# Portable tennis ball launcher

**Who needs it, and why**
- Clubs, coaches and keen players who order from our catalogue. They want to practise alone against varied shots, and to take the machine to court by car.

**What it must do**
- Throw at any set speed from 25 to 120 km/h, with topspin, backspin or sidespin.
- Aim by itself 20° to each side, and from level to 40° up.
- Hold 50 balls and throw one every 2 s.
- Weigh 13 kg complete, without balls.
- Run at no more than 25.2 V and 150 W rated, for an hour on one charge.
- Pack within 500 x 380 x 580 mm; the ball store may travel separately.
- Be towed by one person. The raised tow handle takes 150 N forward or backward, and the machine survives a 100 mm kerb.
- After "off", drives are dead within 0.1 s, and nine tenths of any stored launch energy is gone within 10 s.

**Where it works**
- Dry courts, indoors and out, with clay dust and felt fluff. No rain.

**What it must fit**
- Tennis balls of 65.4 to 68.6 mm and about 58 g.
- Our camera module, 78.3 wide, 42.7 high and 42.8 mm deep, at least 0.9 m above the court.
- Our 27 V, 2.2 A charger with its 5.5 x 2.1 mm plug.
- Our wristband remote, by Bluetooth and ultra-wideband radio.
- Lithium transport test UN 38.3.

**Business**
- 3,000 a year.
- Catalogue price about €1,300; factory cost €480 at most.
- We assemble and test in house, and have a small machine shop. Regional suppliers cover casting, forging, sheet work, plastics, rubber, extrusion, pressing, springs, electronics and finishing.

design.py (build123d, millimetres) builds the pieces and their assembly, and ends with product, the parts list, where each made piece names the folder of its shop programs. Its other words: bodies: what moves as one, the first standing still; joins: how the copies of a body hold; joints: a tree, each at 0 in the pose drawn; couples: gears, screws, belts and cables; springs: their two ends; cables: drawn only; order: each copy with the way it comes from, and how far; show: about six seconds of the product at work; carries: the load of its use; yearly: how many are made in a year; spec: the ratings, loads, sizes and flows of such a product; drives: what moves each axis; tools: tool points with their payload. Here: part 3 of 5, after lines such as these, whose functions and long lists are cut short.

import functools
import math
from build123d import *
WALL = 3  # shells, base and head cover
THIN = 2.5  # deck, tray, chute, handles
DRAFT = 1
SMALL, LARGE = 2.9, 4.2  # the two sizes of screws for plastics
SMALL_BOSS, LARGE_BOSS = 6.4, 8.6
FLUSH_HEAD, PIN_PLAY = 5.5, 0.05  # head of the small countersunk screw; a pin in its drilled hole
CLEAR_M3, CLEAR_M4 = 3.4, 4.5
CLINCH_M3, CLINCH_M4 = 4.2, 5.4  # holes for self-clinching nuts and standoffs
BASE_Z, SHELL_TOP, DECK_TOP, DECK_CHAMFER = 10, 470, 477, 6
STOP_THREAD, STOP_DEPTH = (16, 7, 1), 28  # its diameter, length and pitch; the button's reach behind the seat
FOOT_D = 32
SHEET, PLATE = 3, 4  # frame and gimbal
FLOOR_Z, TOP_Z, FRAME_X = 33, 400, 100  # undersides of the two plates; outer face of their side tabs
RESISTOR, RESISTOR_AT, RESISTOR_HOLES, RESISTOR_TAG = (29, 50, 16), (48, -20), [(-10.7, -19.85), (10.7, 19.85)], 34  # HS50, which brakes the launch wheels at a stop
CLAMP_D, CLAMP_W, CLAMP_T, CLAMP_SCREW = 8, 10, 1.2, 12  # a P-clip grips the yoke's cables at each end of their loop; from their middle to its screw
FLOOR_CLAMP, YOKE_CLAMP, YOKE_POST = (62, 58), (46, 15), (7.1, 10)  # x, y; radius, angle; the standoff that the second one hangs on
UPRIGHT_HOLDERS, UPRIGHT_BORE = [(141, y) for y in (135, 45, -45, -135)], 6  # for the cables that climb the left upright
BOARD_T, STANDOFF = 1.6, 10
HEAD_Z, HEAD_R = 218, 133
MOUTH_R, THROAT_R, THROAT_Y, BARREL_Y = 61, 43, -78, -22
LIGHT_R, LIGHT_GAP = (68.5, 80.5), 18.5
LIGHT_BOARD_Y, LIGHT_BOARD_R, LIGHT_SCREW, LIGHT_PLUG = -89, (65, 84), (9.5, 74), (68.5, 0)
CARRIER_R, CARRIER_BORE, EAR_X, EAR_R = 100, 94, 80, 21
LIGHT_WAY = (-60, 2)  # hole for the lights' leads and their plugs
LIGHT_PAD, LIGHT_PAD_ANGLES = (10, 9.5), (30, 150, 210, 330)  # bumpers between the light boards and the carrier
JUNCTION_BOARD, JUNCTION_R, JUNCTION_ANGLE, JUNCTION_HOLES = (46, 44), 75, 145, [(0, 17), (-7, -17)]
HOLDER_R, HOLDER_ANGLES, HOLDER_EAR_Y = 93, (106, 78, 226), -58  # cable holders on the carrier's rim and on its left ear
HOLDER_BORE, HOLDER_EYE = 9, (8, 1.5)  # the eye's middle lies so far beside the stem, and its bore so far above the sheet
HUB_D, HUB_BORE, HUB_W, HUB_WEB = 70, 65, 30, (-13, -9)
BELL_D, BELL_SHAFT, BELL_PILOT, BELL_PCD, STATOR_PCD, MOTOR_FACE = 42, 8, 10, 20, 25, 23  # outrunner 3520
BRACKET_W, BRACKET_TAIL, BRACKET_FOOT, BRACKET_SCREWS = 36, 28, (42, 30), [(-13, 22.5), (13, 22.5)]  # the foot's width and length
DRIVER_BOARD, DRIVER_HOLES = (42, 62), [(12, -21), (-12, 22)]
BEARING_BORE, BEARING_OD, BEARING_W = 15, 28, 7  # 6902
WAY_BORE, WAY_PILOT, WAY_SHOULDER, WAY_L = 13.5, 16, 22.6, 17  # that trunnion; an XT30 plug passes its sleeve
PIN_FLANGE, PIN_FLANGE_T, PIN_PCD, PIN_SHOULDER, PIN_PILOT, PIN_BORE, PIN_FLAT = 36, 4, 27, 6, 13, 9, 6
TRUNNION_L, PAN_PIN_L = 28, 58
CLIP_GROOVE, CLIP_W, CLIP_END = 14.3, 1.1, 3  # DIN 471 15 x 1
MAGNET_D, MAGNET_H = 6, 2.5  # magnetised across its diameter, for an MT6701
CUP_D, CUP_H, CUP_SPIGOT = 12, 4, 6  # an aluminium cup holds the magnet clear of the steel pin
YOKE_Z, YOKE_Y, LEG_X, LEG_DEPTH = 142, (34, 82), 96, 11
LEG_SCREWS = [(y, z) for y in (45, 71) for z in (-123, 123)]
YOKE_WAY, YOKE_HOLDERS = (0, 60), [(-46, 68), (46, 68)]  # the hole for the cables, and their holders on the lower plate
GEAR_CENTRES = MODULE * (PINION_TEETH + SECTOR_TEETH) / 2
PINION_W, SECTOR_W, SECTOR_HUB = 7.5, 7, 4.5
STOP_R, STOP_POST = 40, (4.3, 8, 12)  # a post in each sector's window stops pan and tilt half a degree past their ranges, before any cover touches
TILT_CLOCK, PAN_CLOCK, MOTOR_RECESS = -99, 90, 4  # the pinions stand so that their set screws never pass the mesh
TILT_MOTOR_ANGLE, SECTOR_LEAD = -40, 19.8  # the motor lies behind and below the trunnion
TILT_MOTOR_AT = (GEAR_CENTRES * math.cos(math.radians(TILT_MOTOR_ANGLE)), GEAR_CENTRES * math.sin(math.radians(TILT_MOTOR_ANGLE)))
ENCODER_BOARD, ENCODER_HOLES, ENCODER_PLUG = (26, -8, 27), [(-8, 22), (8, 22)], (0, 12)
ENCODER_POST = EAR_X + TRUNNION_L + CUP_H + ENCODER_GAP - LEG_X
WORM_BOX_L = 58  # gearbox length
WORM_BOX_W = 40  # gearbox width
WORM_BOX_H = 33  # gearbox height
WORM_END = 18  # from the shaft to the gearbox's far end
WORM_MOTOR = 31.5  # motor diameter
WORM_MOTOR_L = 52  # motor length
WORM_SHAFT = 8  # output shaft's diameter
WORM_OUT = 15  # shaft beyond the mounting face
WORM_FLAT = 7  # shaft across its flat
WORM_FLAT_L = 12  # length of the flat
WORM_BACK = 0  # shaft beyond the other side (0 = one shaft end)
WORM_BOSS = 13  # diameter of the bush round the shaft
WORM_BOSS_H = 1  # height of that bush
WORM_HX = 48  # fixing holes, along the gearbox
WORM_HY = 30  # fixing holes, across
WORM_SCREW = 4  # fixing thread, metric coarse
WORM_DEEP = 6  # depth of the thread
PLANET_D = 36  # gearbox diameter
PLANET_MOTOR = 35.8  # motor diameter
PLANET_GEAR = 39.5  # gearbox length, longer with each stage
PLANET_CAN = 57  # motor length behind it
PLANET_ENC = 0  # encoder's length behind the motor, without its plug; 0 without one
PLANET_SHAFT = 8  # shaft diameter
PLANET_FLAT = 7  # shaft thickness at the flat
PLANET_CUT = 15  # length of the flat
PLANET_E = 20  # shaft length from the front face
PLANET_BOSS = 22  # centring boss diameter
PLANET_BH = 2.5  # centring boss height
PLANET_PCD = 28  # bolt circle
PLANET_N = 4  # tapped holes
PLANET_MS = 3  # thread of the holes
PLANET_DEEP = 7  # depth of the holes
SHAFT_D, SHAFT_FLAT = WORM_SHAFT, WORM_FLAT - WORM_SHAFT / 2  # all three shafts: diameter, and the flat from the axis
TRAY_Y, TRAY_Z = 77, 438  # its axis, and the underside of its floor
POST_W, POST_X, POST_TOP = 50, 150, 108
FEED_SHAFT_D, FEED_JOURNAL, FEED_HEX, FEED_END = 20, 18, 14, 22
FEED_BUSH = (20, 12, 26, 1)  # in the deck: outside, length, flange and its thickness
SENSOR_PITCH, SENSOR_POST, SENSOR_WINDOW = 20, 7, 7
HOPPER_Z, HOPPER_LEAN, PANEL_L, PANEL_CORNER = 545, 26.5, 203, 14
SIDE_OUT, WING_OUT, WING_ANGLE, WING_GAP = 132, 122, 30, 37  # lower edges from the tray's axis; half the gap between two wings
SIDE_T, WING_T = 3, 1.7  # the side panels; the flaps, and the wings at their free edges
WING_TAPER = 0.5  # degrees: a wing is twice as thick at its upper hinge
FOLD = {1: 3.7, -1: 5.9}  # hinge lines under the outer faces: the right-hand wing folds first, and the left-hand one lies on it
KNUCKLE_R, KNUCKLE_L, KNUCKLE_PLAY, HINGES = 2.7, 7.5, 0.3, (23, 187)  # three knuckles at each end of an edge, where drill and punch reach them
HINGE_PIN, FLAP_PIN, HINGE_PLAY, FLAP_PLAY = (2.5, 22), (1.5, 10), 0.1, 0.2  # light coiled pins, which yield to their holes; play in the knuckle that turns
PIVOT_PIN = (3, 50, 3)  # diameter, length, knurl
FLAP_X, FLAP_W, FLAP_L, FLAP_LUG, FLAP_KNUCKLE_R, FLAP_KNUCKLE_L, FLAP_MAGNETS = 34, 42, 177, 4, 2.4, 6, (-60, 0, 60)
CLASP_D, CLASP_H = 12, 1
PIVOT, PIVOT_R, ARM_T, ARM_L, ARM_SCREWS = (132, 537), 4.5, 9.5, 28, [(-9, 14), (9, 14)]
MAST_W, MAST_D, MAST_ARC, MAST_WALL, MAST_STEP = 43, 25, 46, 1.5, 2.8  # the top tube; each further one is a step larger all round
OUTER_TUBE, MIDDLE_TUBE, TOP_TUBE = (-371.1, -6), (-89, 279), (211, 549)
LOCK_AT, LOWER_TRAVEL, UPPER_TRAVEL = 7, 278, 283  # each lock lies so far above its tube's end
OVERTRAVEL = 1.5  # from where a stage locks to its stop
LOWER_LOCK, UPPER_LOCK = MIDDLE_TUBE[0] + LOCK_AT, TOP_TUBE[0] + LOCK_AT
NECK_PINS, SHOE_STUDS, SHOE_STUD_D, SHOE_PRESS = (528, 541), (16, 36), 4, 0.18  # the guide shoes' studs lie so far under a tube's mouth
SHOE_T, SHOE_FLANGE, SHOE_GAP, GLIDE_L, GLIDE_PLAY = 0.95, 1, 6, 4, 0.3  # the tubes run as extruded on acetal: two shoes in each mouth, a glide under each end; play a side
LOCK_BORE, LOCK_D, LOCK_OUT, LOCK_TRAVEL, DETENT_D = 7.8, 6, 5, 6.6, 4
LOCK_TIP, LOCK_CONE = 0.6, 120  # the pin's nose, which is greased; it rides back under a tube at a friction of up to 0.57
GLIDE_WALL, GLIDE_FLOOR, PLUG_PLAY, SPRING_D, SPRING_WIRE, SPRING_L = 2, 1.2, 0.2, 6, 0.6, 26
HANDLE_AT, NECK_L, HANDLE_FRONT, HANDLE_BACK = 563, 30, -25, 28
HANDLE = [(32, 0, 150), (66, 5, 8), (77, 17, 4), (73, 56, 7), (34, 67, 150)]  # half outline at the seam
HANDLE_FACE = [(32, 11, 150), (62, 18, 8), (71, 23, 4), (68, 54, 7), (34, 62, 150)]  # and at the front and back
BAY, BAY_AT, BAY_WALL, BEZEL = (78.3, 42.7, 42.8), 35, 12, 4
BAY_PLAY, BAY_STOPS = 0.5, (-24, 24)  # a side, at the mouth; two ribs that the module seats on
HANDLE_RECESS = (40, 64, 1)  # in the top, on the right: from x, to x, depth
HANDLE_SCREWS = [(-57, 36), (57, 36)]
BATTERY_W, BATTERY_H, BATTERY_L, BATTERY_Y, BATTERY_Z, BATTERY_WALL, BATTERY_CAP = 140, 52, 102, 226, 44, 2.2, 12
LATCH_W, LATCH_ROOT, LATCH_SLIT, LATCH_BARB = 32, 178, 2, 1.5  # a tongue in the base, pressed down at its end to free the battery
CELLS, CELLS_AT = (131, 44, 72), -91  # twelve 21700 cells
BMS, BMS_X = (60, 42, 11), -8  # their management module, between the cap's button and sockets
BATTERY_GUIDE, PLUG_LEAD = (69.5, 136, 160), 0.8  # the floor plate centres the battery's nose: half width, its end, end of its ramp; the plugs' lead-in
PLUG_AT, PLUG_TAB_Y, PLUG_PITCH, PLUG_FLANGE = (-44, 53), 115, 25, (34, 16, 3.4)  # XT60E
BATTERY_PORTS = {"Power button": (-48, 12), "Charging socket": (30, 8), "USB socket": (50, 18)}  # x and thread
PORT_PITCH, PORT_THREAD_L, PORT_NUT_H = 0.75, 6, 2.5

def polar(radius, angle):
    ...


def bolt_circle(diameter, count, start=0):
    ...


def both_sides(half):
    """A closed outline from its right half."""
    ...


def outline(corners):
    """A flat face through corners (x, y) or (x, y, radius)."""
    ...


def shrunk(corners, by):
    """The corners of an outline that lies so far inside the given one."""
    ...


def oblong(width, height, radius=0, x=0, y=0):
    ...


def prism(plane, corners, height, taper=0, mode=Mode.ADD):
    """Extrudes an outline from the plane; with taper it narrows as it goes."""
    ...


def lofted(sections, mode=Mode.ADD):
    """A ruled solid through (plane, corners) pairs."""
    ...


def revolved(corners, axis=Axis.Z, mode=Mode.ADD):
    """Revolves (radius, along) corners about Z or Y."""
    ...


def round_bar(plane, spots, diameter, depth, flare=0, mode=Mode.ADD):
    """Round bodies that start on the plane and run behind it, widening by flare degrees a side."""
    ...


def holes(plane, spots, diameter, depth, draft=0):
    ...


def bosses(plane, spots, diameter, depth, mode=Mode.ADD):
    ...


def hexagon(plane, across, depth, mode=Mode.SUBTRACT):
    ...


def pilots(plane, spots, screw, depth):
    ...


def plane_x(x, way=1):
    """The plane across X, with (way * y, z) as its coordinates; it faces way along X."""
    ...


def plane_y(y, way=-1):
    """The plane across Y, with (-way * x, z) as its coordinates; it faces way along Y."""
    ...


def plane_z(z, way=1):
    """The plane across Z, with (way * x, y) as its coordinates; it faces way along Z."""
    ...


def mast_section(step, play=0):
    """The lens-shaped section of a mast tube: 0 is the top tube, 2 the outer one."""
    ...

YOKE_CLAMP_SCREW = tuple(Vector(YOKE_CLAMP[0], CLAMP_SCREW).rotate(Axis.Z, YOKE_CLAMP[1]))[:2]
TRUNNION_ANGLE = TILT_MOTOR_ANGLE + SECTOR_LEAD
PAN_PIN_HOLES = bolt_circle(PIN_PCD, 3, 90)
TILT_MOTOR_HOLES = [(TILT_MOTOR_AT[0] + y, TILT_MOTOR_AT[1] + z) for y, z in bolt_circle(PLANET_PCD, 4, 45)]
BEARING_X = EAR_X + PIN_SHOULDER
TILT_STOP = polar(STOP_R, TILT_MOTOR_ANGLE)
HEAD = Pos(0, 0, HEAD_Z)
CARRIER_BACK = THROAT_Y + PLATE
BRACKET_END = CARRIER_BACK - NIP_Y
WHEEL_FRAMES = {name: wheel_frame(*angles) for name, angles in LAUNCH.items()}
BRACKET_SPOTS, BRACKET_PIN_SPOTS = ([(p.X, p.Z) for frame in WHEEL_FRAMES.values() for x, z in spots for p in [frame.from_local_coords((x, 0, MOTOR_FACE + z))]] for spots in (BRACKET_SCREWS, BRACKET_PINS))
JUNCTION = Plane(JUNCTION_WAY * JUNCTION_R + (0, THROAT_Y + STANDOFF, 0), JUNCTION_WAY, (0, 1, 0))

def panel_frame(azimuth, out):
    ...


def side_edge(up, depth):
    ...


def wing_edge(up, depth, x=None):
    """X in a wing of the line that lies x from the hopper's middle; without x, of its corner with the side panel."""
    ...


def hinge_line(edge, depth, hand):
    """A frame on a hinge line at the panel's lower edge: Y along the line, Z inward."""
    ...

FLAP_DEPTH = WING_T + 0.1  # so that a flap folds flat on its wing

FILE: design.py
def flap_line(hand):
    return hinge_line(lambda up, depth: wing_edge(up, depth, FLAP_X), FLAP_DEPTH, hand)


KNUCKLE_PITCH = KNUCKLE_L + KNUCKLE_PLAY
WING_KNUCKLES, SIDE_KNUCKLES = ([place + k * KNUCKLE_PITCH for place in HINGES for k in steps] for steps in ((-1, 1), (0,)))
PIN_WAY = [(-2.7, 0), (-1.2, -1.5), (1.2, -1.5), (2.7, 0)]  # lets drill and pins in along the edge
FLAP_MIDDLE, FLAP_NOTCH = 6 + FLAP_L / 2, FLAP_L / 2 - FLAP_KNUCKLE_L - KNUCKLE_PLAY - FLAP_LUG / 2
FLAP_KNUCKLES = (FLAP_MIDDLE - FLAP_NOTCH, FLAP_MIDDLE + FLAP_NOTCH)
ARM_W = POST_W - 8 - 2 * KNUCKLE_PLAY
ARM_PIVOT = tuple(Plane(panel_frame(90, SIDE_OUT)).to_local_coords(Vector(PIVOT[0], TRAY_Y, PIVOT[1])))[1:]


def knuckles(line, places, depth, bore, radius=KNUCKLE_R, length=KNUCKLE_L, tail=0):
    """Without a bore they are as moulded."""
    with BuildPart() as lug:
        prism(plane_z(-depth), oblong(2 * radius + 0.2 + abs(tail), length, x=tail / 2), depth + radius, 0.6)
        fillet(lug.edges().filter_by(Axis.Y).group_by(Axis.Z)[-1], radius - 0.1)
    add([line * Pos(0, place) * lug.part for place in places])
    for place in places if bore else ():
        holes(Plane(line * Pos(0, place) * Rot(90, 0, 0)).offset(length / 2), [(0, 0)], bore, length)


def knuckle_relief(depth):
    """Room for the neighbour's knuckle and its slanted foot: toward the corner, and inward from the hinge line."""
    room, land = KNUCKLE_R + 0.4, depth - 0.6
    edge = (0.8 * land - room) / 0.6
    return [(-room, 4), (-room, -room / 2), (edge, -land), (edge, -depth - 1), (6, -depth - 1), (6, 4)]


def half_hinge(edge, depth, hand, own, others, bore):
    """Knuckles along a panel's mitred edge, and room for those of its neighbour. The mitre is the stop."""
    line, length = hinge_line(edge, depth, hand), KNUCKLE_L + 2 * KNUCKLE_PLAY
    for place in others:
        prism(Plane(line * Pos(0, place + length / 2) * Rot(90, 0, 0)), [(-hand * x, z) for x, z in knuckle_relief(depth)], length, mode=Mode.SUBTRACT)
    knuckles(line, own, depth, bore)


def pin_way(line):
    prism(Plane(line * Pos(0, 2 * PANEL_L) * Rot(90, 0, 0)), PIN_WAY, 2 * PANEL_L, mode=Mode.SUBTRACT)


def panel(left, right, corners, thickness):
    """A plate between two slanted edges, each X as a function of (up, depth)."""
    face = lambda depth: [(left(0, depth), 0, corners[0]), (right(0, depth), 0, corners[1]), (right(PANEL_L, depth), PANEL_L, corners[2]), (left(PANEL_L, depth), PANEL_L, corners[3])]
    lofted([(plane_z(-depth), face(depth)) for depth in (0, thickness)])


def make_side_panel(drilled=True):
    with BuildPart() as side:
        panel(lambda up, depth: 0.03 - side_edge(up, depth), lambda up, depth: side_edge(up, depth) - 0.03, (PANEL_CORNER, PANEL_CORNER, 8, 8), SIDE_T)
        pin_way(hinge_line(side_edge, FOLD[1], -1))
        for hand, fold in FOLD.items():
            half_hinge(side_edge, fold, -hand, SIDE_KNUCKLES, WING_KNUCKLES, drilled and HINGE_PIN[0] + HINGE_PLAY)
        holes(Plane.XY, ARM_SCREWS, 3.2, SIDE_T)
        holes(plane_z(-SIDE_T, -1), ARM_SCREWS, FLUSH_HEAD, 2, 45)
    return side.part


def wing(hand, drilled):
    """hand 1 has its hinge on the right, seen from outside."""
    free, hinged = (lambda up, depth: hand * wing_edge(up, 0, WING_GAP)), (lambda up, depth: hand * (wing_edge(up, depth) - 0.03))
    with BuildPart() as plate:
        panel(free, hinged, (8, PANEL_CORNER, 8, PANEL_CORNER), FOLD[1])
        split(bisect_by=Plane(hinge_line(lambda up, depth: wing_edge(up, 0, WING_GAP), WING_T, hand) * Rot(0, hand * WING_TAPER, 0)), keep=Keep.BOTTOM)
        if hand > 0:
            pin_way(hinge_line(wing_edge, FOLD[hand], hand))
        half_hinge(wing_edge, FOLD[hand], hand, WING_KNUCKLES, SIDE_KNUCKLES, drilled and HINGE_PIN[0])
        knuckles(flap_line(hand), FLAP_KNUCKLES, FLAP_DEPTH, drilled and FLAP_PIN[0] + FLAP_PLAY, FLAP_KNUCKLE_R, FLAP_LUG, -2.6 * hand)
    return plate.part


def make_right_wing(drilled=True):
    return wing(1, drilled)


def make_left_wing(drilled=True):
    return wing(-1, drilled)


def make_flap(drilled=True):
    """Its hinge is the Y axis, and Z points into the hopper."""
    end = FLAP_L / 2
    with BuildPart() as flap:
        prism(plane_z(-WING_T), [(0, -end), (FLAP_W, -end, 6), (FLAP_W, end, 6), (0, end)], WING_T)
        round_bar(plane_y(-end), [(0, 0)], 2 * WING_T, FLAP_L)
        for side in (-1, 1):
            round_bar(plane_y(side * end, side), [(0, 0)], 2 * FLAP_KNUCKLE_R, FLAP_KNUCKLE_L)
            prism(plane_z(-5), oblong(11.6, FLAP_LUG + 2 * KNUCKLE_PLAY, y=side * FLAP_NOTCH), 10, mode=Mode.SUBTRACT)
            if drilled:
                holes(plane_y(side * end, side), [(0, 0)], FLAP_PIN[0], FLAP_KNUCKLE_L + KNUCKLE_PLAY)
        holes(Plane.XY, [(FLAP_X, y) for y in FLAP_MAGNETS], CLASP_D + 0.1, CLASP_H)
    return flap.part


def arm_plan(inset, short):
    half, heel = ARM_W / 2, ARM_PIVOT[0] - PIVOT_R
    return both_sides([(half - inset, heel + inset, 3.4 - inset), (half - inset, ARM_L - inset - short, 6 - inset)])


def make_hinge_bracket(drilled=True):
    with BuildPart() as room:
        lofted([(Plane.XY, arm_plan(2.6, 0)), (plane_z(ARM_T - THIN), arm_plan(2.75, 3))])
        bosses(plane_z(0, -1), ARM_SCREWS, SMALL_BOSS, ARM_T, Mode.SUBTRACT)
    with BuildPart() as bracket:
        lofted([(Plane.XY, arm_plan(0, 0)), (plane_z(ARM_T), arm_plan(0.17, 4))])
        add(room.part, mode=Mode.SUBTRACT)
        pilots(plane_z(0, -1), ARM_SCREWS, SMALL, ARM_T - 1.7)
        if drilled:
            holes(plane_x(POST_W), [ARM_PIVOT], PIVOT_PIN[0] + 0.1, 2 * POST_W)
    return bracket.part


# Mast: Z runs along it, as in MAST


def tube_side(step):
    return MAST_W / 2 + step * MAST_STEP


TUBES = (TOP_TUBE, MIDDLE_TUBE, OUTER_TUBE)
LOCK_GUIDE, LOCK_HOLE, NECK_PIN = LOCK_D + 0.1, LOCK_D + 0.5, (3, 10)
NECK_HOLES = [(place, NECK_PIN[0]) for place in NECK_PINS]
MIDDLE_STUDS, OUTER_STUDS = ([(ends[1] - down, SHOE_STUD_D) for down in SHOE_STUDS] for ends in TUBES[1:])
# Place and diameter of the holes in each tube's right (1) and left side. When the mast is down, each lock pin's cone rests in a detent
TUBE_HOLES = [{1: [(UPPER_LOCK, LOCK_GUIDE), *NECK_HOLES], -1: [(UPPER_LOCK, NECK_PIN[0]), *NECK_HOLES]},
              {1: [(LOWER_LOCK, LOCK_GUIDE), (UPPER_LOCK - UPPER_TRAVEL, DETENT_D), (UPPER_LOCK, LOCK_HOLE), *MIDDLE_STUDS], -1: [(LOWER_LOCK, NECK_PIN[0]), *MIDDLE_STUDS]},
              {1: [(LOWER_LOCK - LOWER_TRAVEL, DETENT_D), (LOWER_LOCK, LOCK_HOLE), *OUTER_STUDS], -1: OUTER_STUDS}]


def mast_tube(step):
    low, high = TUBES[step]
    with BuildPart() as tube:
        extrude(plane_z(low) * mast_section(step), high - low)
        extrude(plane_z(low) * mast_section(step, -MAST_WALL), high - low, mode=Mode.SUBTRACT)
        for way, drilled in TUBE_HOLES[step].items():
            for place, diameter in drilled:
                holes(plane_x(way * tube_side(step), way), [(0, place)], diameter, 4)
    return tube.part


def make_top_tube():
    return mast_tube(0)


def make_middle_tube():
    return mast_tube(1)


def make_outer_tube():
    return mast_tube(2)


def shoe_length(step):
    return TUBES[step + 1][1] - TUBES[step][0] - OVERTRAVEL


def guide_shoe(step):
    """One of two that line a tube's mouth, from z = 0 down; the inner tube's glide stops against their lower ends."""
    length, back = shoe_length(step), tube_side(step) + GLIDE_PLAY + SHOE_T
    draft = MAST_W * math.tan(math.radians(0.52))
    drafted = lambda low, high: [(SHOE_GAP, low), (SHOE_GAP + MAST_W, low + draft), (SHOE_GAP + MAST_W, high - draft), (SHOE_GAP, high)]
    with BuildPart() as shoe:
        extrude(mast_section(step + 1, -0.3), SHOE_FLANGE)
        prism(plane_y(MAST_D), drafted(0, SHOE_FLANGE), 2 * MAST_D, mode=Mode.INTERSECT)
        extrude(plane_z(-length) * mast_section(step, GLIDE_PLAY + SHOE_T), length + SHOE_FLANGE / 2)
        extrude(plane_z(-length) * mast_section(step, GLIDE_PLAY), length + SHOE_FLANGE, mode=Mode.SUBTRACT)
        prism(plane_y(MAST_D), drafted(-length, SHOE_FLANGE), 2 * MAST_D, mode=Mode.INTERSECT)
        round_bar(plane_x(back + MAST_WALL), [(0, -down) for down in SHOE_STUDS], SHOE_STUD_D + SHOE_PRESS, MAST_WALL + 0.2)
        chamfer(shoe.faces().group_by(Axis.X)[-1].edges(), 0.3)
        holes(plane_x(back), [(0, LOCK_AT - OVERTRAVEL - length)], LOCK_HOLE + 0.5, 2 * SHOE_T)
    return shoe.part


def make_upper_shoe():
    return guide_shoe(0)


def make_lower_shoe():
    return guide_shoe(1)


LOCK_L, LOCK_HEAD = MAST_WALL + LOCK_OUT, (LOCK_BORE - 0.3, 4)
LOCK_DEPTH = LOCK_HEAD[1] + SPRING_L
LOCK_TAIL = (SPRING_D - 2 * SPRING_WIRE - 0.4, LOCK_DEPTH - LOCK_TRAVEL)  # guides the spring, and meets the bore's floor
LOCK_PIN = [(LOCK_TAIL[0] / 2, -LOCK_TAIL[1]), (LOCK_TAIL[0] / 2, -LOCK_HEAD[1]), (LOCK_HEAD[0] / 2, -LOCK_HEAD[1]), (LOCK_HEAD[0] / 2, 0), (LOCK_D / 2, 0),
            (LOCK_D / 2, LOCK_L - (LOCK_D - LOCK_TIP) / 2 / math.tan(math.radians(LOCK_CONE / 2))), (LOCK_TIP / 2, LOCK_L)]  # once a finger has it flush, the tube rides up its cone
GLIDE_TOP = LOCK_AT + LOCK_BORE / 2 + 2


def glide(step):
    """Plugs a tube's lower end at z = 0, runs in the next tube, and houses the lock."""
    side = tube_side(step) - MAST_WALL
    section = lambda z, inset: plane_z(z) * mast_section(step, -MAST_WALL - inset)
    with BuildPart() as room:
        loft([section(LOCK_AT + 1, GLIDE_WALL + 0.15), section(GLIDE_TOP, GLIDE_WALL + 0.05)], ruled=True)
        loft([section(-GLIDE_L, GLIDE_WALL - 0.15), section(LOCK_AT - 1, GLIDE_WALL + 0.05)], ruled=True)
        round_bar(plane_x(side), [(0, LOCK_AT)], LOCK_BORE + 3.4, LOCK_DEPTH + GLIDE_FLOOR + 0.2, mode=Mode.SUBTRACT)
        round_bar(plane_x(-side, -1), [(0, LOCK_AT)], NECK_PIN[0] + 4, side, mode=Mode.SUBTRACT)
    with BuildPart() as plug:
        loft([plane_z(z) * mast_section(step + 1, -MAST_WALL - GLIDE_PLAY + z / 100) for z in (-GLIDE_L, 0)], ruled=True)
        loft([section(0, PLUG_PLAY), section(GLIDE_TOP, PLUG_PLAY + 0.12)], ruled=True)
        add(room.part, mode=Mode.SUBTRACT)
        holes(plane_x(side), [(0, LOCK_AT)], LOCK_BORE, LOCK_DEPTH, 0.51)
        holes(plane_x(-side, -1), [(0, LOCK_AT)], NECK_PIN[0] + 0.06, 2 * side - LOCK_DEPTH - GLIDE_FLOOR, 0.51)  # for the pin that holds it in its tube
    return plug.part


def make_upper_glide():
    return glide(0)


def make_lower_glide():
    return glide(1)


def make_lock_pin():
    with BuildPart() as pin:
        revolved([(0, -LOCK_TAIL[1]), *LOCK_PIN, (0, LOCK_L)])
    return pin.part


def make_lock_spring():
    with BuildPart() as spring:
        revolved(oblong(SPRING_WIRE, SPRING_L, x=(SPRING_D - SPRING_WIRE) / 2, y=SPRING_L / 2))
    return spring.part


# Handle: built about the middle of its underside; way is -1 for the front half and 1 for the rear


def handle_skin(way, inset=0):
    depth, collar = HANDLE_BACK if way > 0 else -HANDLE_FRONT, TOP_TUBE[1] - HANDLE_AT
    seam, face = both_sides(HANDLE), both_sides(HANDLE_FACE)
    half, plug = MAST_W / 2, MAST_W / 2 - MAST_WALL - 0.05
    start = plane_y(-way * 0.2 * inset, way)
    with BuildPart() as neck:
        sides = [(plug - 0.8 * inset, collar - NECK_L + inset), (plug - 0.8 * inset, collar + 0.8 * inset), (half - 0.8 * inset, collar + 0.8 * inset), (half - 0.8 * inset, 2 + inset)]
        prism(start, both_sides(sides), MAST_D, DRAFT)
        with BuildPart(mode=Mode.INTERSECT):
            extrude(plane_z(collar + 0.9 * inset) * mast_section(0, 0.01 - 0.8 * inset), 40)
            extrude(plane_z(collar - NECK_L - 1) * mast_section(0, -MAST_WALL - 0.04 - 0.8 * inset), NECK_L + 10)
    with BuildPart() as skin:
        lofted([(start, shrunk(seam, inset)), (plane_y(way * (13 - 0.4 * inset), way), shrunk(seam, 0.6 + inset)), (plane_y(way * (depth - inset), way), shrunk(face, 1.1 * inset))])
        prism(plane_z(-5), both_sides([(95, -way * 5), (95, way * (depth - 20 - 1.1 * inset)), (45 - 0.2 * inset, way * (depth + 0.3 - inset), 6)]), 80, mode=Mode.INTERSECT)
        add(neck.part)
    return skin.part


def bay_outline(grow=0):
    grow += BAY_PLAY
    return oblong(BAY[0] + 2 * grow, BAY[1] + 2 * grow, 7 + grow, y=BAY_AT)


def handle_recess(way):
    """A shallow step across the top, which runs out where the top falls away."""
    (start, end, depth), (low, high) = HANDLE_RECESS, HANDLE[-2:]
    top = lambda x: high[1] + (low[1] - high[1]) * (x - high[0]) / (low[0] - high[0])
    corners = [(start - 3, top(start) + 2), (start, top(start) - depth - 0.2), (end, top(end) - depth), (end + 3, top(end) + 2)]
    prism(plane_y(0, way), [(-way * x, z) for x, z in corners], HANDLE_BACK, -DRAFT, Mode.SUBTRACT)


def neck_grooves():
    holes(plane_x(MAST_W), [(0, place - HANDLE_AT) for place in NECK_PINS], NECK_PIN[0], 2 * MAST_W)


def make_handle_front():
    face = plane_y(HANDLE_FRONT)
    with BuildPart() as room:
        add(handle_skin(-1, THIN))
        prism(face, bay_outline(2), -BAY_WALL, DRAFT, Mode.SUBTRACT)
        bosses(plane_y(0, 1), HANDLE_SCREWS, SMALL_BOSS, -HANDLE_FRONT, Mode.SUBTRACT)
    with BuildPart() as half:
        add(handle_skin(-1))
        add(room.part, mode=Mode.SUBTRACT)
        prism(face, bay_outline(), -BAY_WALL - 1, DRAFT, Mode.SUBTRACT)
        pilots(plane_y(0, 1), HANDLE_SCREWS, SMALL, 16)
        handle_recess(-1)
        neck_grooves()
    return half.part


def make_handle_rear():
    with BuildPart() as room:
        add(handle_skin(1, THIN))
        bosses(plane_y(0), HANDLE_SCREWS, 10.4, HANDLE_BACK, Mode.SUBTRACT)
        for x in BAY_STOPS:
            prism(plane_y(HANDLE_FRONT + BAY[2]), oblong(1.3, 26, x=x, y=BAY_AT), -10, -DRAFT, Mode.SUBTRACT)
    with BuildPart() as half:
        add(handle_skin(1))
        add(room.part, mode=Mode.SUBTRACT)
        round_bar(plane_y(THIN), HANDLE_SCREWS, 6.4, HANDLE_BACK, DRAFT, Mode.SUBTRACT)
        holes(plane_y(0), HANDLE_SCREWS, 3.2, THIN)
        handle_recess(1)
        neck_grooves()
    return half.part


def make_bay_cover():
    face = plane_y(HANDLE_FRONT)
    with BuildPart() as cover:
        lofted([(face.offset(-deep), bay_outline(grow)) for deep, grow in ((0, -0.1), (BAY_WALL + 0.1, -0.35))])
        lofted([(face.offset(-deep), bay_outline(grow)) for deep, grow in ((BAY_WALL + 0.1, 0.3), (BAY_WALL + 2.4, -0.6))])  # barb
        prism(face, bay_outline(1), 1.6, 3)
        prism(face.offset(1.6), bay_outline(-BEZEL), -1, 30, Mode.SUBTRACT)
        prism(face.offset(-1.6), bay_outline(-2.2), -BAY_WALL - 1, -DRAFT, Mode.SUBTRACT)
    return cover.part


# Battery: built about the middle of its rear face


def battery_outline(y, inset=0):
    inset += abs(y + BATTERY_CAP) * math.tan(math.radians(0.6))
    return plane_y(y), oblong(BATTERY_W - 2 * inset, BATTERY_H - 2 * inset, 6 - inset)


def battery_skin():
    with BuildPart() as skin:
        lofted([battery_outline(y) for y in (-BATTERY_L, -BATTERY_CAP, 0)])
    return skin.part


BATTERY_LAP = 3
BATTERY_PLUG = (PLUG_AT[0], PLUG_AT[1] - BATTERY_Z)
PLUG_SCREWS = [(side * PLUG_PITCH / 2, 0) for side in (-1, 1)]


def make_battery_case():
    front, rim, bottom = plane_y(-BATTERY_L), -BATTERY_CAP, -BATTERY_H / 2
    with BuildPart() as case:
        lofted([battery_outline(y) for y in (-BATTERY_L, rim)])
        lofted([battery_outline(y, BATTERY_WALL) for y in (BATTERY_WALL - BATTERY_L, rim)], Mode.SUBTRACT)
        lofted([battery_outline(y, BATTERY_WALL / 2) for y in (rim - BATTERY_LAP, rim)], Mode.SUBTRACT)
        lofted([(plane_y(y), oblong(width, 0.6 + barb, y=bottom + 0.3 - barb / 2)) for y, width, barb in ((rim - 8, 29, -0.1), (rim - 0.8, 29.9, LATCH_BARB - 0.01), (rim, 30, LATCH_BARB))])  # barb for the latch
        prism(front, oblong(14.4, 8.4, 1.2, *BATTERY_PLUG), -BATTERY_WALL, mode=Mode.SUBTRACT)
        holes(front, [(BATTERY_PLUG[0] + x, BATTERY_PLUG[1]) for x, _ in PLUG_SCREWS], CLEAR_M3, BATTERY_WALL)
    return case.part


def make_battery_cap():
    rim = -BATTERY_CAP
    with BuildPart() as cap:
        lofted([battery_outline(y) for y in (rim, 0)])
        extrude(battery_outline(rim)[0] * outline(battery_outline(rim, BATTERY_WALL / 2 + 0.08)[1]), BATTERY_LAP - 0.2)
        prism(plane_y(rim - BATTERY_LAP), battery_outline(rim, BATTERY_WALL - 0.05)[1], rim - BATTERY_LAP + BATTERY_WALL, 0.6, Mode.SUBTRACT)
        prism(plane_y(0, 1), oblong(44, 2, 0.8, y=12), 10, DRAFT)  # pull tab
        for x, diameter in BATTERY_PORTS.values():
            holes(plane_y(0, 1), [(-x, 0)], diameter + 0.3, BATTERY_WALL)
    return cap.part


# Bought parts


def make_screw(d, length):
    """ISO 7380"""
    head, height, key = {3: (5.7, 1.65, 2), 4: (7.6, 2.2, 2.5)}[d]
    with BuildPart() as screw:
        revolved([(0, -length), (d / 2 - 0.35, -length), (d / 2, 0.35 - length), (d / 2, 0), (head / 2, 0), (head / 2, 0.3 * height), (0.25 * head, height), (0, height)])
        hexagon(plane_z(height), key, 0.6 * height)
    return screw.part


def make_tapping_screw(d, length):
    head, height = {SMALL: (5.5, 2.4), LARGE: (8, 3.5)}[d]
    with BuildPart() as screw:
        revolved([(0, -length), (0.1 * d, -length), (d / 2, 0.8 * d - length), (d / 2, 0), (head / 2, 0), (head / 2, 0.55 * height), (0.33 * head, height), (0, height)])
        for size in ((d, 0.25 * d), (0.25 * d, d)):
            prism(plane_z(height), oblong(*size), -0.6 * height, mode=Mode.SUBTRACT)
    return screw.part


def make_flush_screw(d, length):
    """ISO 7050"""
    with BuildPart() as screw:
        revolved([(0, -length), (0.1 * d, -length), (d / 2, 0.8 * d - length), (d / 2, (d - FLUSH_HEAD) / 2), (FLUSH_HEAD / 2, 0), (0, 0)])
        for size in ((d, 0.25 * d), (0.25 * d, d)):
            prism(Plane.XY, oblong(*size), -1, mode=Mode.SUBTRACT)
    return screw.part


def make_set_screw(d, length):
    """ISO 4026"""
    with BuildPart() as screw:
        revolved([(0, -length), (d / 2 - 0.5, -length), (d / 2, 0.5 - length), (d / 2, 0), (0, 0)])
        hexagon(Plane.XY, d / 2, 0.39 * length)
    return screw.part


def ring(bore, outside, low, high):
    with BuildPart() as part:
        revolved([(bore / 2, low), (outside / 2, low), (outside / 2, high), (bore / 2, high)])
    return part.part


def make_clinch_nut(d):
    shank, outside, height = {3: (CLINCH_M3, 6.3, 1.5), 4: (CLINCH_M4, 7.9, 2)}[d]
    with BuildPart() as nut:
        revolved([(d / 2, -0.9), (shank / 2, -0.9), (shank / 2, 0), (outside / 2, 0), (outside / 2, height), (d / 2, height)])
    return nut.part


def make_standoff(length):
    return ring(3, CLINCH_M3, 0, length)


def make_yoke_post():
    return ring(4, YOKE_POST[0], 0, YOKE_POST[1])


def make_magnet(d, length):
    """A disc"""
    with BuildPart() as magnet:
        revolved([(0, 0), (d / 2 - 0.2, 0), (d / 2, 0.2), (d / 2, length - 0.2), (d / 2 - 0.2, length), (0, length)])
    return magnet.part

def make_knurled_pin(d, length, knurl):
    """Its head lies at z = 0, and its shank points to -z."""
    band = (d + PIN_PLAY + 0.04) / 2
    with BuildPart() as pin:
        revolved([(0, -length), (d / 2 - 0.2, -length), (d / 2, 0.3 - length), (d / 2, -knurl - 0.3), (band, -knurl), (band, 0), (0, 0)])
    return pin.part


def make_spring_pin(d, length):
    """ISO 8752"""
    wall = 0.2 * d
    with BuildPart() as pin:
        with Locations((0, 0, -length / 2)):
            Cylinder(d / 2, length)
            chamfer(pin.edges().filter_by(GeomType.CIRCLE), wall, 0.5 * wall)
            Cylinder(d / 2 - wall, length, mode=Mode.SUBTRACT)
        with Locations((0, -d / 2, -length / 2)):
            Box(0.12 * d, d, length, mode=Mode.SUBTRACT)
    return pin.part


def make_coiled_pin(d, length):
    """ISO 8751"""
    with BuildPart() as pin:
        revolved([(0.36 * d, 0), (0.36 * d, -length), (0.43 * d, -length), (d / 2, 0.3 * d - length), (d / 2, -0.3 * d), (0.43 * d, 0)])
    return pin.part


def make_grommet(hole, bore, panel):
    lip, bore, hole = hole / 2 + 2.5, bore / 2, hole / 2
    with BuildPart() as grommet:
        revolved([(bore, 2, 0.4), (lip, 2, 0.8), (lip, 0, 0.8), (hole, 0), (hole, -panel), (hole + 0.7, -panel), (hole + 0.7, -panel - 0.6), (hole - 0.4, -panel - 2), (bore, -panel - 2, 0.4)])
    return grommet.part


def make_cable_sleeve():
    bore, outside, length = WAY_BORE / 2 - 0.5, WAY_BORE / 2 - 0.03, WAY_L + 3
    with BuildPart() as sleeve:
        revolved([(bore + 0.6, -1), (outside + 0.8, -1), (outside + 0.8, 0), (outside, 0), (outside, length), (bore, length), (bore, -0.4)])
    return sleeve.part


def holder_eye(bore):
    return HOLDER_EYE[0], bore / 2 + HOLDER_EYE[1]


def make_cable_holder(bore, panel):
    """It snaps in a sheet that lies under z = 0; the cables run along Y."""
    beside, stem, width = HOLDER_EYE[0], CLEAR_M4 / 2, 6
    with BuildPart() as holder:
        revolved([(1.2, 0), (stem, 0), (stem, -panel), (stem + 0.4, -panel), (1.6, -panel - 2), (1.2, -panel - 2)])
        prism(Plane.XY, oblong(beside + 4, width, x=beside / 2 - 2), 1.2)
        round_bar(plane_y(-width / 2), [holder_eye(bore)], bore + 2, width)
        holes(plane_y(-width / 2), [holder_eye(bore)], bore, width)
    return holder.part


CLAMP_EYE, CLAMP_LEGS = CLAMP_D / 2 + CLAMP_T, 2 * CLAMP_T


def make_cable_clamp():
    """A P-clip, screwed shut on z = 0; the cables run along Y."""
    face = plane_y(-CLAMP_W / 2)
    with BuildPart() as clamp:
        prism(Plane.XY, [(0, -CLAMP_W / 2), (CLAMP_SCREW + 5, -CLAMP_W / 2, 4), (CLAMP_SCREW + 5, CLAMP_W / 2, 4), (0, CLAMP_W / 2)], CLAMP_LEGS)
        round_bar(face, [(0, CLAMP_EYE)], 2 * CLAMP_EYE, CLAMP_W)
        holes(face, [(0, CLAMP_EYE)], CLAMP_D, CLAMP_W)
        holes(plane_z(CLAMP_LEGS), [(CLAMP_SCREW, 0)], CLEAR_M4, CLAMP_LEGS)
    return clamp.part


RESISTOR_FOOT = 2.5


def make_brake_resistor():
    """In a finned aluminium case that stands on z = 0, with a tag at each end."""
    (width, length, height), core = RESISTOR, 14
    with BuildPart() as resistor:
        prism(plane_y(-length / 2), oblong(core, height, 2, y=height / 2), -length)
        for x, y in RESISTOR_HOLES:
            prism(Plane.XY, oblong(width / 2, length - 2 * abs(y), x=math.copysign(width / 4, x), y=y), RESISTOR_FOOT)
        holes(plane_z(RESISTOR_FOOT), RESISTOR_HOLES, 3.2, RESISTOR_FOOT)
        round_bar(plane_y(-RESISTOR_TAG), [(0, height / 2)], 3, 2 * RESISTOR_TAG)
    return resistor.part


def make_light_pad():
    d, height = LIGHT_PAD
    with BuildPart() as pad:
        revolved([(0, 0), (0, -height), (0.42 * d, -height), (d / 2, 0)])
    return pad.part


def make_feed_bush():
    """Its flange stands on z = 0."""
    outside, length, flange_d, thick = FEED_BUSH
    bore = FEED_JOURNAL / 2 + 0.02
    with BuildPart() as bush:
        revolved([(bore, thick - length), (outside / 2 - 0.4, thick - length), (outside / 2, thick - length + 0.8), (outside / 2, 0), (flange_d / 2, 0), (flange_d / 2, thick),
                  (bore + 0.4, thick), (bore, thick - 0.4)])
    return bush.part


def make_stop_post():
    return ring(*STOP_POST[:2], 0, STOP_POST[2])


WASHER = (8.4, 16, 1.6)  # ISO 7089 M8


def make_washer(bore, outside, thickness):
    return ring(bore, outside, 0, thickness)


def make_lock_nut():
    """ISO 7040 M8"""
    with BuildPart() as nut:
        hexagon(plane_z(6.8), 13, 6.8, Mode.ADD)
        round_bar(plane_z(9.2), [(0, 0)], 10.4, 2.4, 20)
        holes(plane_z(9.2), [(0, 0)], 8, 9.2)
    return nut.part


def make_circlip(groove, back, lug, hole):
    """DIN 471, 1 thick"""
    inner, gap, wide = groove / 2, 0.24 * groove, 2 * hole
    across = (gap + wide) / 2
    with BuildPart() as clip:
        with BuildSketch():
            with Locations((0, 0.2 * back)):
                Circle(inner + 0.8 * back)
            with Locations((0, -0.6 * inner)):
                Rectangle(gap + 2 * wide, inner + lug, align=(Align.CENTER, Align.MAX))
            Circle(inner + lug, mode=Mode.INTERSECT)
            Circle(inner, mode=Mode.SUBTRACT)
            Rectangle(gap, 3 * inner, align=(Align.CENTER, Align.MAX), mode=Mode.SUBTRACT)
        extrude(amount=1)
        holes(plane_z(1), both_sides([(across, -math.sqrt((inner + lug - hole) ** 2 - across**2))]), hole, 1)
    return clip.part


def make_inner_ring(bore, outside):
    return ring(bore, bore + 0.32 * (outside - bore), 0, BEARING_W)


def make_outer_ring(bore, outside):
    return ring(bore + 0.32 * (outside - bore) + 0.24, outside, 0, BEARING_W)


def make_worm_gearbox():
    mid = WORM_END - WORM_BOX_L / 2
    with BuildPart() as gearbox:
        with Locations((mid, 0, -WORM_BOX_H / 2)):
            Box(WORM_BOX_L, WORM_BOX_W, WORM_BOX_H)
        fillet(gearbox.edges().filter_by(Axis.Z), 3)
        with BuildSketch(Plane.XY.offset(-2)):
            with Locations((mid, 0)):
                RectangleRounded(WORM_BOX_L, WORM_BOX_W, 3)
                RectangleRounded(WORM_BOX_L - 0.8, WORM_BOX_W - 0.8, 2.6, mode=Mode.SUBTRACT)
        extrude(amount=-0.4, mode=Mode.SUBTRACT)  # the joint under the cover plate
        with Locations((0, 0, WORM_BOSS_H / 2)):
            Cylinder(WORM_BOSS / 2, WORM_BOSS_H)
        with Locations((0, 0, -WORM_BOX_H / 2)):
            Cylinder(WORM_SHAFT / 2 + 0.05, 2 * WORM_BOX_H, mode=Mode.SUBTRACT)
        with Locations(*[(mid + x * WORM_HX / 2, y * WORM_HY / 2, -WORM_DEEP / 2) for x in (-1, 1) for y in (-1, 1)]):
            Cylinder(WORM_SCREW / 2, WORM_DEEP, mode=Mode.SUBTRACT)
    return gearbox.part


def make_worm_motor():
    back = WORM_END - WORM_BOX_L - WORM_MOTOR_L
    with BuildPart() as motor:
        with Locations(Location((back + WORM_MOTOR_L / 2, 0, -WORM_BOX_H / 2), (0, 90, 0))):
            Cylinder(WORM_MOTOR / 2, WORM_MOTOR_L)
        fillet(motor.faces().sort_by(Axis.X)[0].edges(), 1.5)
        with Locations(Location((back - 1.2, 0, -WORM_BOX_H / 2), (0, 90, 0))):
            Cylinder(WORM_MOTOR * 0.2, 2.4)  # the rear bearing
    return motor.part


def make_worm_tags():
    back = WORM_END - WORM_BOX_L - WORM_MOTOR_L
    with BuildPart() as tags:
        with Locations((back - 4, WORM_MOTOR * 0.33, -WORM_BOX_H / 2), (back - 4, -WORM_MOTOR * 0.33, -WORM_BOX_H / 2)):
            Box(8, 0.5, 2.8)
            Cylinder(0.6, 3, rotation=(90, 0, 0), mode=Mode.SUBTRACT)
    return tags.part


def make_worm_shaft():
    with BuildPart() as shaft:
        with Locations((0, 0, (WORM_OUT - WORM_BOX_H - WORM_BACK) / 2)):
            Cylinder(WORM_SHAFT / 2, WORM_OUT + WORM_BOX_H + WORM_BACK)
        chamfer(shaft.edges().filter_by(GeomType.CIRCLE), 0.4)
        with Locations((WORM_FLAT, 0, WORM_OUT - WORM_FLAT_L / 2)):
            Box(WORM_SHAFT, WORM_SHAFT, WORM_FLAT_L, mode=Mode.SUBTRACT)
        if WORM_BACK:
            with Locations((WORM_FLAT, 0, WORM_FLAT_L / 2 - WORM_BOX_H - WORM_BACK)):
                Box(WORM_SHAFT, WORM_SHAFT, WORM_FLAT_L, mode=Mode.SUBTRACT)
    return shaft.part


def make_planet_gearbox():
    with BuildPart() as box:
        with Locations((0, 0, -PLANET_GEAR / 2)):
            Cylinder(PLANET_D / 2, PLANET_GEAR)
        chamfer(box.edges(), 0.4)
        with BuildSketch(Plane.XY.offset(-PLANET_DEEP - 1), Plane.XY.offset(2 - PLANET_GEAR)):
            Circle(PLANET_D / 2)
            Circle(PLANET_D / 2 - 0.4, mode=Mode.SUBTRACT)
        extrude(amount=0.5, mode=Mode.SUBTRACT)  # joints of front cover, ring gear and motor flange
        with Locations((0, 0, PLANET_BH / 2)):
            Cylinder(PLANET_BOSS / 2, PLANET_BH)
        with PolarLocations(PLANET_PCD / 2, PLANET_N, 45):
            Cylinder(PLANET_MS / 2, 2 * PLANET_DEEP, mode=Mode.SUBTRACT)
        Cylinder(PLANET_SHAFT / 2 + 0.1, 2 * PLANET_DEEP, mode=Mode.SUBTRACT)
    return box.part


def make_planet_motor():
    end = -PLANET_GEAR - PLANET_CAN
    with BuildPart() as motor:
        with Locations((0, 0, end + PLANET_CAN / 2)):
            Cylinder(PLANET_MOTOR / 2, PLANET_CAN)
        fillet(motor.edges().group_by(Axis.Z)[0], PLANET_MOTOR * 0.03)
        with Locations((0, 0, end + PLANET_CAN * 0.45)):
            Cylinder(PLANET_MOTOR / 2 + 0.08, PLANET_CAN * 0.6)  # flux ring rolled round the can
        if PLANET_ENC:
            with Locations((0, 0, end - PLANET_ENC / 2)):
                Cylinder(PLANET_MOTOR * 0.45, PLANET_ENC)  # encoder under its cap
            with Locations((0, -PLANET_MOTOR * 0.2, end - PLANET_ENC - 2)):
                Box(15, 5, 5)  # six-way plug
            with Locations((0, -PLANET_MOTOR * 0.2, end - PLANET_ENC - 3)):
                Box(13, 3.6, 4, mode=Mode.SUBTRACT)
        else:
            with Locations((0, 0, end - 1)):
                Cylinder(PLANET_MOTOR * 0.16, 2)  # rear bearing
            with Locations((PLANET_MOTOR * 0.33, 0, end - 2.5), (-PLANET_MOTOR * 0.33, 0, end - 2.5)):
                Box(0.5, PLANET_MOTOR * 0.09, 7)  # terminals
    return motor.part


def make_planet_shaft():
    with BuildPart() as shaft:
        with Locations((0, 0, (PLANET_E - PLANET_DEEP) / 2)):
            Cylinder(PLANET_SHAFT / 2, PLANET_E + PLANET_DEEP)
        chamfer(shaft.edges().group_by(Axis.Z)[-1], 0.4)
        with Locations((PLANET_FLAT, 0, PLANET_E - PLANET_CUT / 2)):
            Box(PLANET_SHAFT, PLANET_SHAFT, PLANET_CUT, mode=Mode.SUBTRACT)  # the flat
    return shaft.part


def make_stator():
    with BuildPart() as stator:
        revolved([(BELL_SHAFT / 2 + 0.05, -3), (17.5, -3), (17.5, MOTOR_FACE - 6), (BELL_D / 2, MOTOR_FACE - 6), (BELL_D / 2, MOTOR_FACE), (BELL_SHAFT / 2 + 0.05, MOTOR_FACE)])
        holes(plane_z(MOTOR_FACE), bolt_circle(STATOR_PCD, 4, 45), 3, 5.5)
    return stator.part


def make_bell():
    face, pilot, shaft = HUB_WEB[1], BELL_PILOT / 2 - 0.005, BELL_SHAFT / 2
    with BuildPart() as bell:
        revolved([(0, face - 3), (pilot, face - 3), (pilot, face), (BELL_D / 2, face), (BELL_D / 2, MOTOR_FACE - 6.5), (18, MOTOR_FACE - 6.5), (18, face + 5), (shaft, face + 5), (shaft, MOTOR_FACE), (0, MOTOR_FACE)])
        holes(plane_z(face, -1), bolt_circle(BELL_PCD, 4), 3, 5)
    return bell.part


def make_foot():
    with BuildPart() as foot:
        revolved([(2.2, BASE_Z), (FOOT_D / 2, BASE_Z), (FOOT_D / 2 - 2, 0, 3), (4.6, 0), (4.6, BASE_Z / 2), (2.2, BASE_Z / 2)])
    return foot.part


SENSOR_T = 6


def make_sensor():
    """It looks along Z."""
    with BuildPart() as sensor:
        prism(Plane.XY, oblong(10, SENSOR_PITCH + 7, 3), -SENSOR_T)
        round_bar(plane_z(2), [(0, 0)], 6, 2)
        holes(Plane.XY, [(0, side * SENSOR_PITCH / 2) for side in (-1, 1)], 3.2, SENSOR_T)
    return sensor.part


def make_plug():
    """XT60E-M with a signal pin; it mates along Z."""
    with BuildPart() as plug:
        prism(Plane.XY, oblong(*PLUG_FLANGE[:2], 4), PLUG_FLANGE[2])
        prism(Plane.XY, oblong(15.8, 8.6, 1), 8.6)
        prism(Plane.XY, oblong(14.4, 8.4, 1.5), -7)
        lofted([(plane_z(z), oblong(13.6 + 2 * lead, 6.4 + 2 * lead, 1 + lead)) for z, lead in ((1, 0), (8.6 - PLUG_LEAD, 0), (8.6, PLUG_LEAD))], Mode.SUBTRACT)
        holes(plane_z(PLUG_FLANGE[2]), PLUG_SCREWS, 3, PLUG_FLANGE[2])
    return plug.part


def make_socket():
    """XT60E-F with a signal pin; it mates along Z."""
    with BuildPart() as socket:
        prism(Plane.XY, oblong(*PLUG_FLANGE[:2], 4), -PLUG_FLANGE[2])
        prism(plane_z(-7.4), oblong(14.2, 8.2, 1.3), 7.4 + BATTERY_WALL)
        lofted([(plane_z(z), oblong(13.4 - 2 * lead, 6.2 - 2 * lead, 1 - lead / 2)) for z, lead in ((0, 0), (9.6 - PLUG_LEAD, 0), (9.6, PLUG_LEAD))])
        holes(Plane.XY, PLUG_SCREWS, 3, PLUG_FLANGE[2])
    return socket.part


def make_cells():
    with BuildPart() as pack:
        prism(plane_y(-CELLS[2] / 2), oblong(*CELLS[:2], 10), -CELLS[2])
    return pack.part


def make_bms():
    """In its case, which lies on y = 0."""
    with BuildPart() as module:
        prism(plane_y(0), oblong(*BMS[:2], 3), -BMS[2])
    return module.part


def make_port(name):
    radius = BATTERY_PORTS[name][1] / 2
    with BuildPart() as port:
        revolved([(0, -13), (radius - 0.5, -13), (radius - 0.5, -PORT_THREAD_L - 0.5), (radius, -PORT_THREAD_L), (radius, 0), (radius + 1.4, 0), (radius + 1, 1.5), (0, 1.5)])
        if name == "Power button":
            round_bar(plane_z(2.2), [(0, 0)], 9, 1)
        elif name == "Charging socket":
            holes(plane_z(1.5), [(0, 0)], 5.6, 10)
        else:
            prism(plane_z(1.5), oblong(12.5, 5.1), -9, mode=Mode.SUBTRACT)  # USB-A
    return port.part


def make_stop_button():
    """Its flange stands on z = 0."""
    radius, length = STOP_THREAD[0] / 2, STOP_THREAD[1]
    with BuildPart() as button:
        revolved([(0, -STOP_DEPTH), (radius - 0.5, -STOP_DEPTH), (radius - 0.5, -length - 0.5), (radius, -length), (radius, 0), (11, 0), (11, 2), (8, 2), (8, 9), (15, 9), (15, 19, 4), (0, 19)])
    return button.part


def make_port_nut(d):
    with BuildPart() as nut:
        hexagon(plane_z(PORT_NUT_H), d + 3, PORT_NUT_H, Mode.ADD)
        holes(plane_z(PORT_NUT_H), [(0, 0)], d, PORT_NUT_H)
    return nut.part


# Where each copy stands, what holds it, and the order in which it is put. Every set screw, and every screw in the head, goes in with threadlocker


PLACES, BODIES, JOINS = {}, {"frame": []}, []
RIGHT, BACK, UP = Vector(1, 0, 0), Vector(0, 1, 0), Vector(0, 0, 1)
OVER = Rot(180, 0, 0)


def last(name, back=0):
    return f"{name}-{len(PLACES[name]) - back}"


def rounded(vector):
    return [round(v, 4) for v in vector]


def axis_of(place):
    return Plane(place).z_dir


def put(name, body, places, way=UP, travel=40, **joins):
    """Places copies of a piece on a body, joins each as named, and gives their step of the order."""
    copies = []
    for place in places if isinstance(places, list) else [places]:
        PLACES.setdefault(name, []).append(place)
        copies.append(last(name))
        JOINS.extend([last(name), other, how] for how, others in joins.items() for other in (others if isinstance(others, list) else [others]))
    BODIES.setdefault(body, []).extend(copies)
    return {"put": copies, "from": rounded(way), "travel": travel}


def fasten(name, body, seat, spots, way=1, travel=22, **joins):
    """Screws or nuts that stand on the seat, at spots of its XY plane."""
    return put(name, body, [seat * Pos(*spot) for spot in spots], axis_of(seat) * way, travel, **joins)


def nuts(body, seat, spots, sheet):
    return fasten("Clinch nut", body, seat, spots, travel=6, press=last(sheet))


def together(*steps):
    return {**steps[0], "put": [copy for step in steps for copy in step["put"]]}


def group(name, steps, way, travel):
    return [{"group": name, "steps": steps}, {"put": ["@" + name], "from": rounded(way), "travel": travel}]


def on_x(x, way=1):
    return plane_x(x, way).location


def on_y(y, way=-1):
    return plane_y(y, way).location


def on_z(z, way=1):
    return plane_z(z, way).location


def flipped(spots, way=-1):
    return [(way * a, b) for a, b in spots]


def bearing(place, housing, body, shaft, shaft_body, way, rings=("Outer ring", "Inner ring"), held="press"):
    return together(put(rings[0], body, place, way, 12, press=last(housing)), put(rings[1], shaft_body, place, **{held: shaft}))


def magnet_on(end, pin, body):
    return [fasten("Magnet cup", body, end, [(0, 0)], glue=pin), fasten("Encoder magnet", body, end * Pos(0, 0, CUP_H - MAGNET_H), [(0, 0)], glue=last("Magnet cup"))]


def stop_post(body, seat, spot, screw):
    return [fasten("Stop post", body, seat, [spot]), fasten(screw, body, seat * Pos(0, 0, STOP_POST[2]), [spot], travel=26)]


def gear_on(pin, length, shaft, body):
    seat = pin * Pos(0, 0, length - CLIP_END)
    return [put("Sector", body, seat * OVER, axis_of(pin), 20, glue=shaft), put("Circlip", body, seat * Rot(0, 0, 90), axis_of(pin), 8)]


def pinion_on(place, body, way):
    screw = place * Pos(SHAFT_FLAT + 8, 0, PINION_W / 2) * Rot(0, 90, 0)
    return [put("Pinion", body, place, way, 20), put("Set screw M4x8", body, screw, axis_of(screw), 15)]


def worm_drive(name, place, body, shaft):
    return together(*[put(f"{name} {part}", "frame", place, -axis_of(place)) for part in ("gearbox", "motor", "motor tags")], put(name + " motor shaft", body, shaft))


def wheel_unit(name, frame):
    place = HEAD * frame.location
    t, at = frame.z_dir, lambda z: place * Pos(0, 0, z)
    foot = at(MOTOR_FACE) * on_y(BRACKET_END + PLATE, 1)
    steps = [put("Motor bracket", "head", at(MOTOR_FACE)), nuts("head", foot, BRACKET_SCREWS, "Motor bracket"),
             fasten("Standoff M3x10", "head", at(MOTOR_FACE), DRIVER_HOLES, -1, 12, press=last("Motor bracket")),
             together(put("Launch stator", "head", place, -t), put("Launch bell", name, place)),
             fasten("Screw M3x8", "head", at(MOTOR_FACE + PLATE), bolt_circle(STATOR_PCD, 4, 45)),
             *group(name, [put("Launch hub", name, place), put("Tread", name, place, t, overmould=last("Launch hub"))], -t, 45),
             fasten("Screw M3x8", name, at(HUB_WEB[0]) * OVER, bolt_circle(BELL_PCD, 4)),
             put("Driver board", "head", at(MOTOR_FACE + STANDOFF), t), fasten("Screw M3x6", "head", at(MOTOR_FACE + STANDOFF + BOARD_T), DRIVER_HOLES)]
    return group(name + " unit", steps, BACK, 100)


TRUNNIONS = {way: HEAD * Plane((way * EAR_X, 0, 0), (0, *polar(1, TRUNNION_ANGLE)), (way, 0, 0)).location for way in (1, -1)}
PAN_PINS = {way: HEAD * Plane((0, 0, way * YOKE_Z), (0, 1, 0), (0, 0, way)).location for way in (-1, 1)}
TILT_MOTOR = HEAD * on_x(LEG_X - MOTOR_RECESS - WALL) * Pos(*TILT_MOTOR_AT)
TILT_ENCODER = HEAD * on_x(LEG_X + ENCODER_POST + BOARD_T, -1)
PAN_MOTOR = Pos(0, GEAR_CENTRES, FLOOR_Z + SHEET) * Rot(0, 180, 0)
FEED_MOTOR = Pos(0, TRAY_Y, TOP_Z)
LIGHTS = [HEAD * on_y(LIGHT_BOARD_Y) * Rot(0, 0, turn) for turn in (0, 180)]
CABLE_HOLDERS = [*[HEAD * Plane((x, CARRIER_BACK, z), (x, 0, z), BACK).location for angle in HOLDER_ANGLES for x, z in [polar(HOLDER_R, angle)]],
                 HEAD * Plane((-EAR_X, HOLDER_EAR_Y, 0), -BACK, -RIGHT).location]
YOKE_EYES = [HEAD * Pos(*spot, PLATE - YOKE_Z) * Rot(0, 0, 90) for spot in YOKE_HOLDERS]
UPRIGHT_EYES = [Plane((2 * SHEET - FRAME_X, y, HEAD_Z + z), -BACK, RIGHT).location for y, z in UPRIGHT_HOLDERS]
CLAMPS = [Plane((*FLOOR_CLAMP, FLOOR_Z + SHEET), -BACK, UP).location,
          HEAD * Rot(0, 0, YOKE_CLAMP[1]) * Plane((YOKE_CLAMP[0], 0, PLATE - YOKE_Z - YOKE_POST[1]), BACK, -UP).location]


def clamp_steps(body, place, screw):
    return [fasten("Cable clamp", body, place, [(0, 0)]), fasten(screw, body, place * Pos(0, 0, CLAMP_LEGS), [(CLAMP_SCREW, 0)])]


def head_steps():
    front, junction = HEAD * on_y(THROAT_Y), HEAD * JUNCTION.location
    steps = [put("Carrier", "head", HEAD * Pos(0, THROAT_Y) * Rot(-90, 0, 0)),
             fasten("Standoff M3x10", "head", junction * Pos(0, 0, -STANDOFF), JUNCTION_HOLES, -1, 12, press="Carrier-1")]
    for (way, pin), name in zip(TRUNNIONS.items(), ("Trunnion", "Cable trunnion")):
        steps += [put(name, "head", pin, RIGHT * way), fasten("Screw M4x8", "head", pin * Pos(0, 0, -PLATE) * OVER, bolt_circle(PIN_PCD, 3))]
    steps += [fasten("Cable sleeve", "head", TRUNNIONS[-1] * Pos(0, 0, -3), [(0, 0)], -1, 24, glue="Cable trunnion-1"), fasten("Head grommet", "head", front, [LIGHT_WAY], travel=10),
              *[fasten("Cable holder", "head", place, [(0, 0)], travel=10, snap="Carrier-1") for place in CABLE_HOLDERS],
              put("Junction board", "head", junction, BACK), fasten("Screw M3x6", "head", junction * Pos(0, 0, BOARD_T), JUNCTION_HOLES)]
    for name, frame in WHEEL_FRAMES.items():
        steps += wheel_unit(name, frame)
    pins = [fasten("Bracket pin", "head", front, [spot], travel=12, press=["Carrier-1", f"Motor bracket-{k // 2 + 1}"]) for k, spot in enumerate(BRACKET_PIN_SPOTS)]
    return [*steps, together(*pins), fasten("Screw M4x10", "head", front, BRACKET_SPOTS),
            put("Light pad", "head", [front * Pos(*polar(sum(LIGHT_R) / 2, angle)) * OVER for angle in LIGHT_PAD_ANGLES], -BACK, glue="Carrier-1")]


def yoke_steps():
    seat, face = lambda way: HEAD * on_x(way * BEARING_X, way), HEAD * on_x(LEG_X - MOTOR_RECESS)
    shaft = TILT_MOTOR * Rot(0, 0, TILT_MOTOR_ANGLE + TILT_CLOCK)
    steps = [*group("right leg", [put("Right leg", "yoke", HEAD), bearing(seat(1), "Right leg", "yoke", "Trunnion-1", "head", -RIGHT),
                                  together(put("Tilt gearbox", "yoke", TILT_MOTOR, -RIGHT), put("Tilt motor", "yoke", TILT_MOTOR), put("Tilt motor shaft", "tilt pinion", shaft)),
                                  fasten("Screw M3x8", "yoke", face, TILT_MOTOR_HOLES)], RIGHT, 130),
             *group("left leg", [put("Left leg", "yoke", HEAD), bearing(seat(-1), "Left leg", "yoke", "Cable trunnion-1", "head", RIGHT, ("Wide outer ring", "Wide inner ring"))], -RIGHT, 60)]
    for way, pin in PAN_PINS.items():
        plate = HEAD * on_z(way * YOKE_Z, -way)
        end = [put("Yoke plate", "yoke", plate), put("Pan pin", "yoke", pin, UP * way), fasten("Screw M4x8", "yoke", plate * Pos(0, 0, PLATE), PAN_PIN_HOLES)]
        if way < 0:
            top = plate * Pos(0, 0, PLATE)
            end += [fasten("Yoke grommet", "yoke", top, [YOKE_WAY], travel=10), put("Cable holder", "yoke", YOKE_EYES, UP, 10, snap=last("Yoke plate")),
                    fasten("Standoff M4x10", "yoke", top * Pos(*YOKE_CLAMP_SCREW) * OVER, [(0, 0)], -1, 12, press=last("Yoke plate")), *clamp_steps("yoke", CLAMPS[1], "Screw M4x8")]
        steps += group("lower yoke plate" if way < 0 else "upper yoke plate", end, UP * way, 60)
    steps += [fasten("Screw 4.2x13", "yoke", HEAD * on_x(way * (LEG_X + PLATE), way), flipped(LEG_SCREWS, way)) for way in (1, -1)]
    return [*steps, *gear_on(TRUNNIONS[1], TRUNNION_L, "Trunnion-1", "head"), *pinion_on(shaft * Pos(0, 0, PLANET_E - PLANET_CUT + MOTOR_RECESS), "tilt pinion", RIGHT),
            *stop_post("yoke", HEAD * on_x(LEG_X), TILT_STOP, "Screw 4.2x22"), *magnet_on(TRUNNIONS[1] * Pos(0, 0, TRUNNION_L), "Trunnion-1", "head"),
            put("Encoder board", "yoke", TILT_ENCODER, RIGHT), fasten("Screw 2.9x9.5", "yoke", TILT_ENCODER * Rot(0, 180, 0), ENCODER_HOLES)]
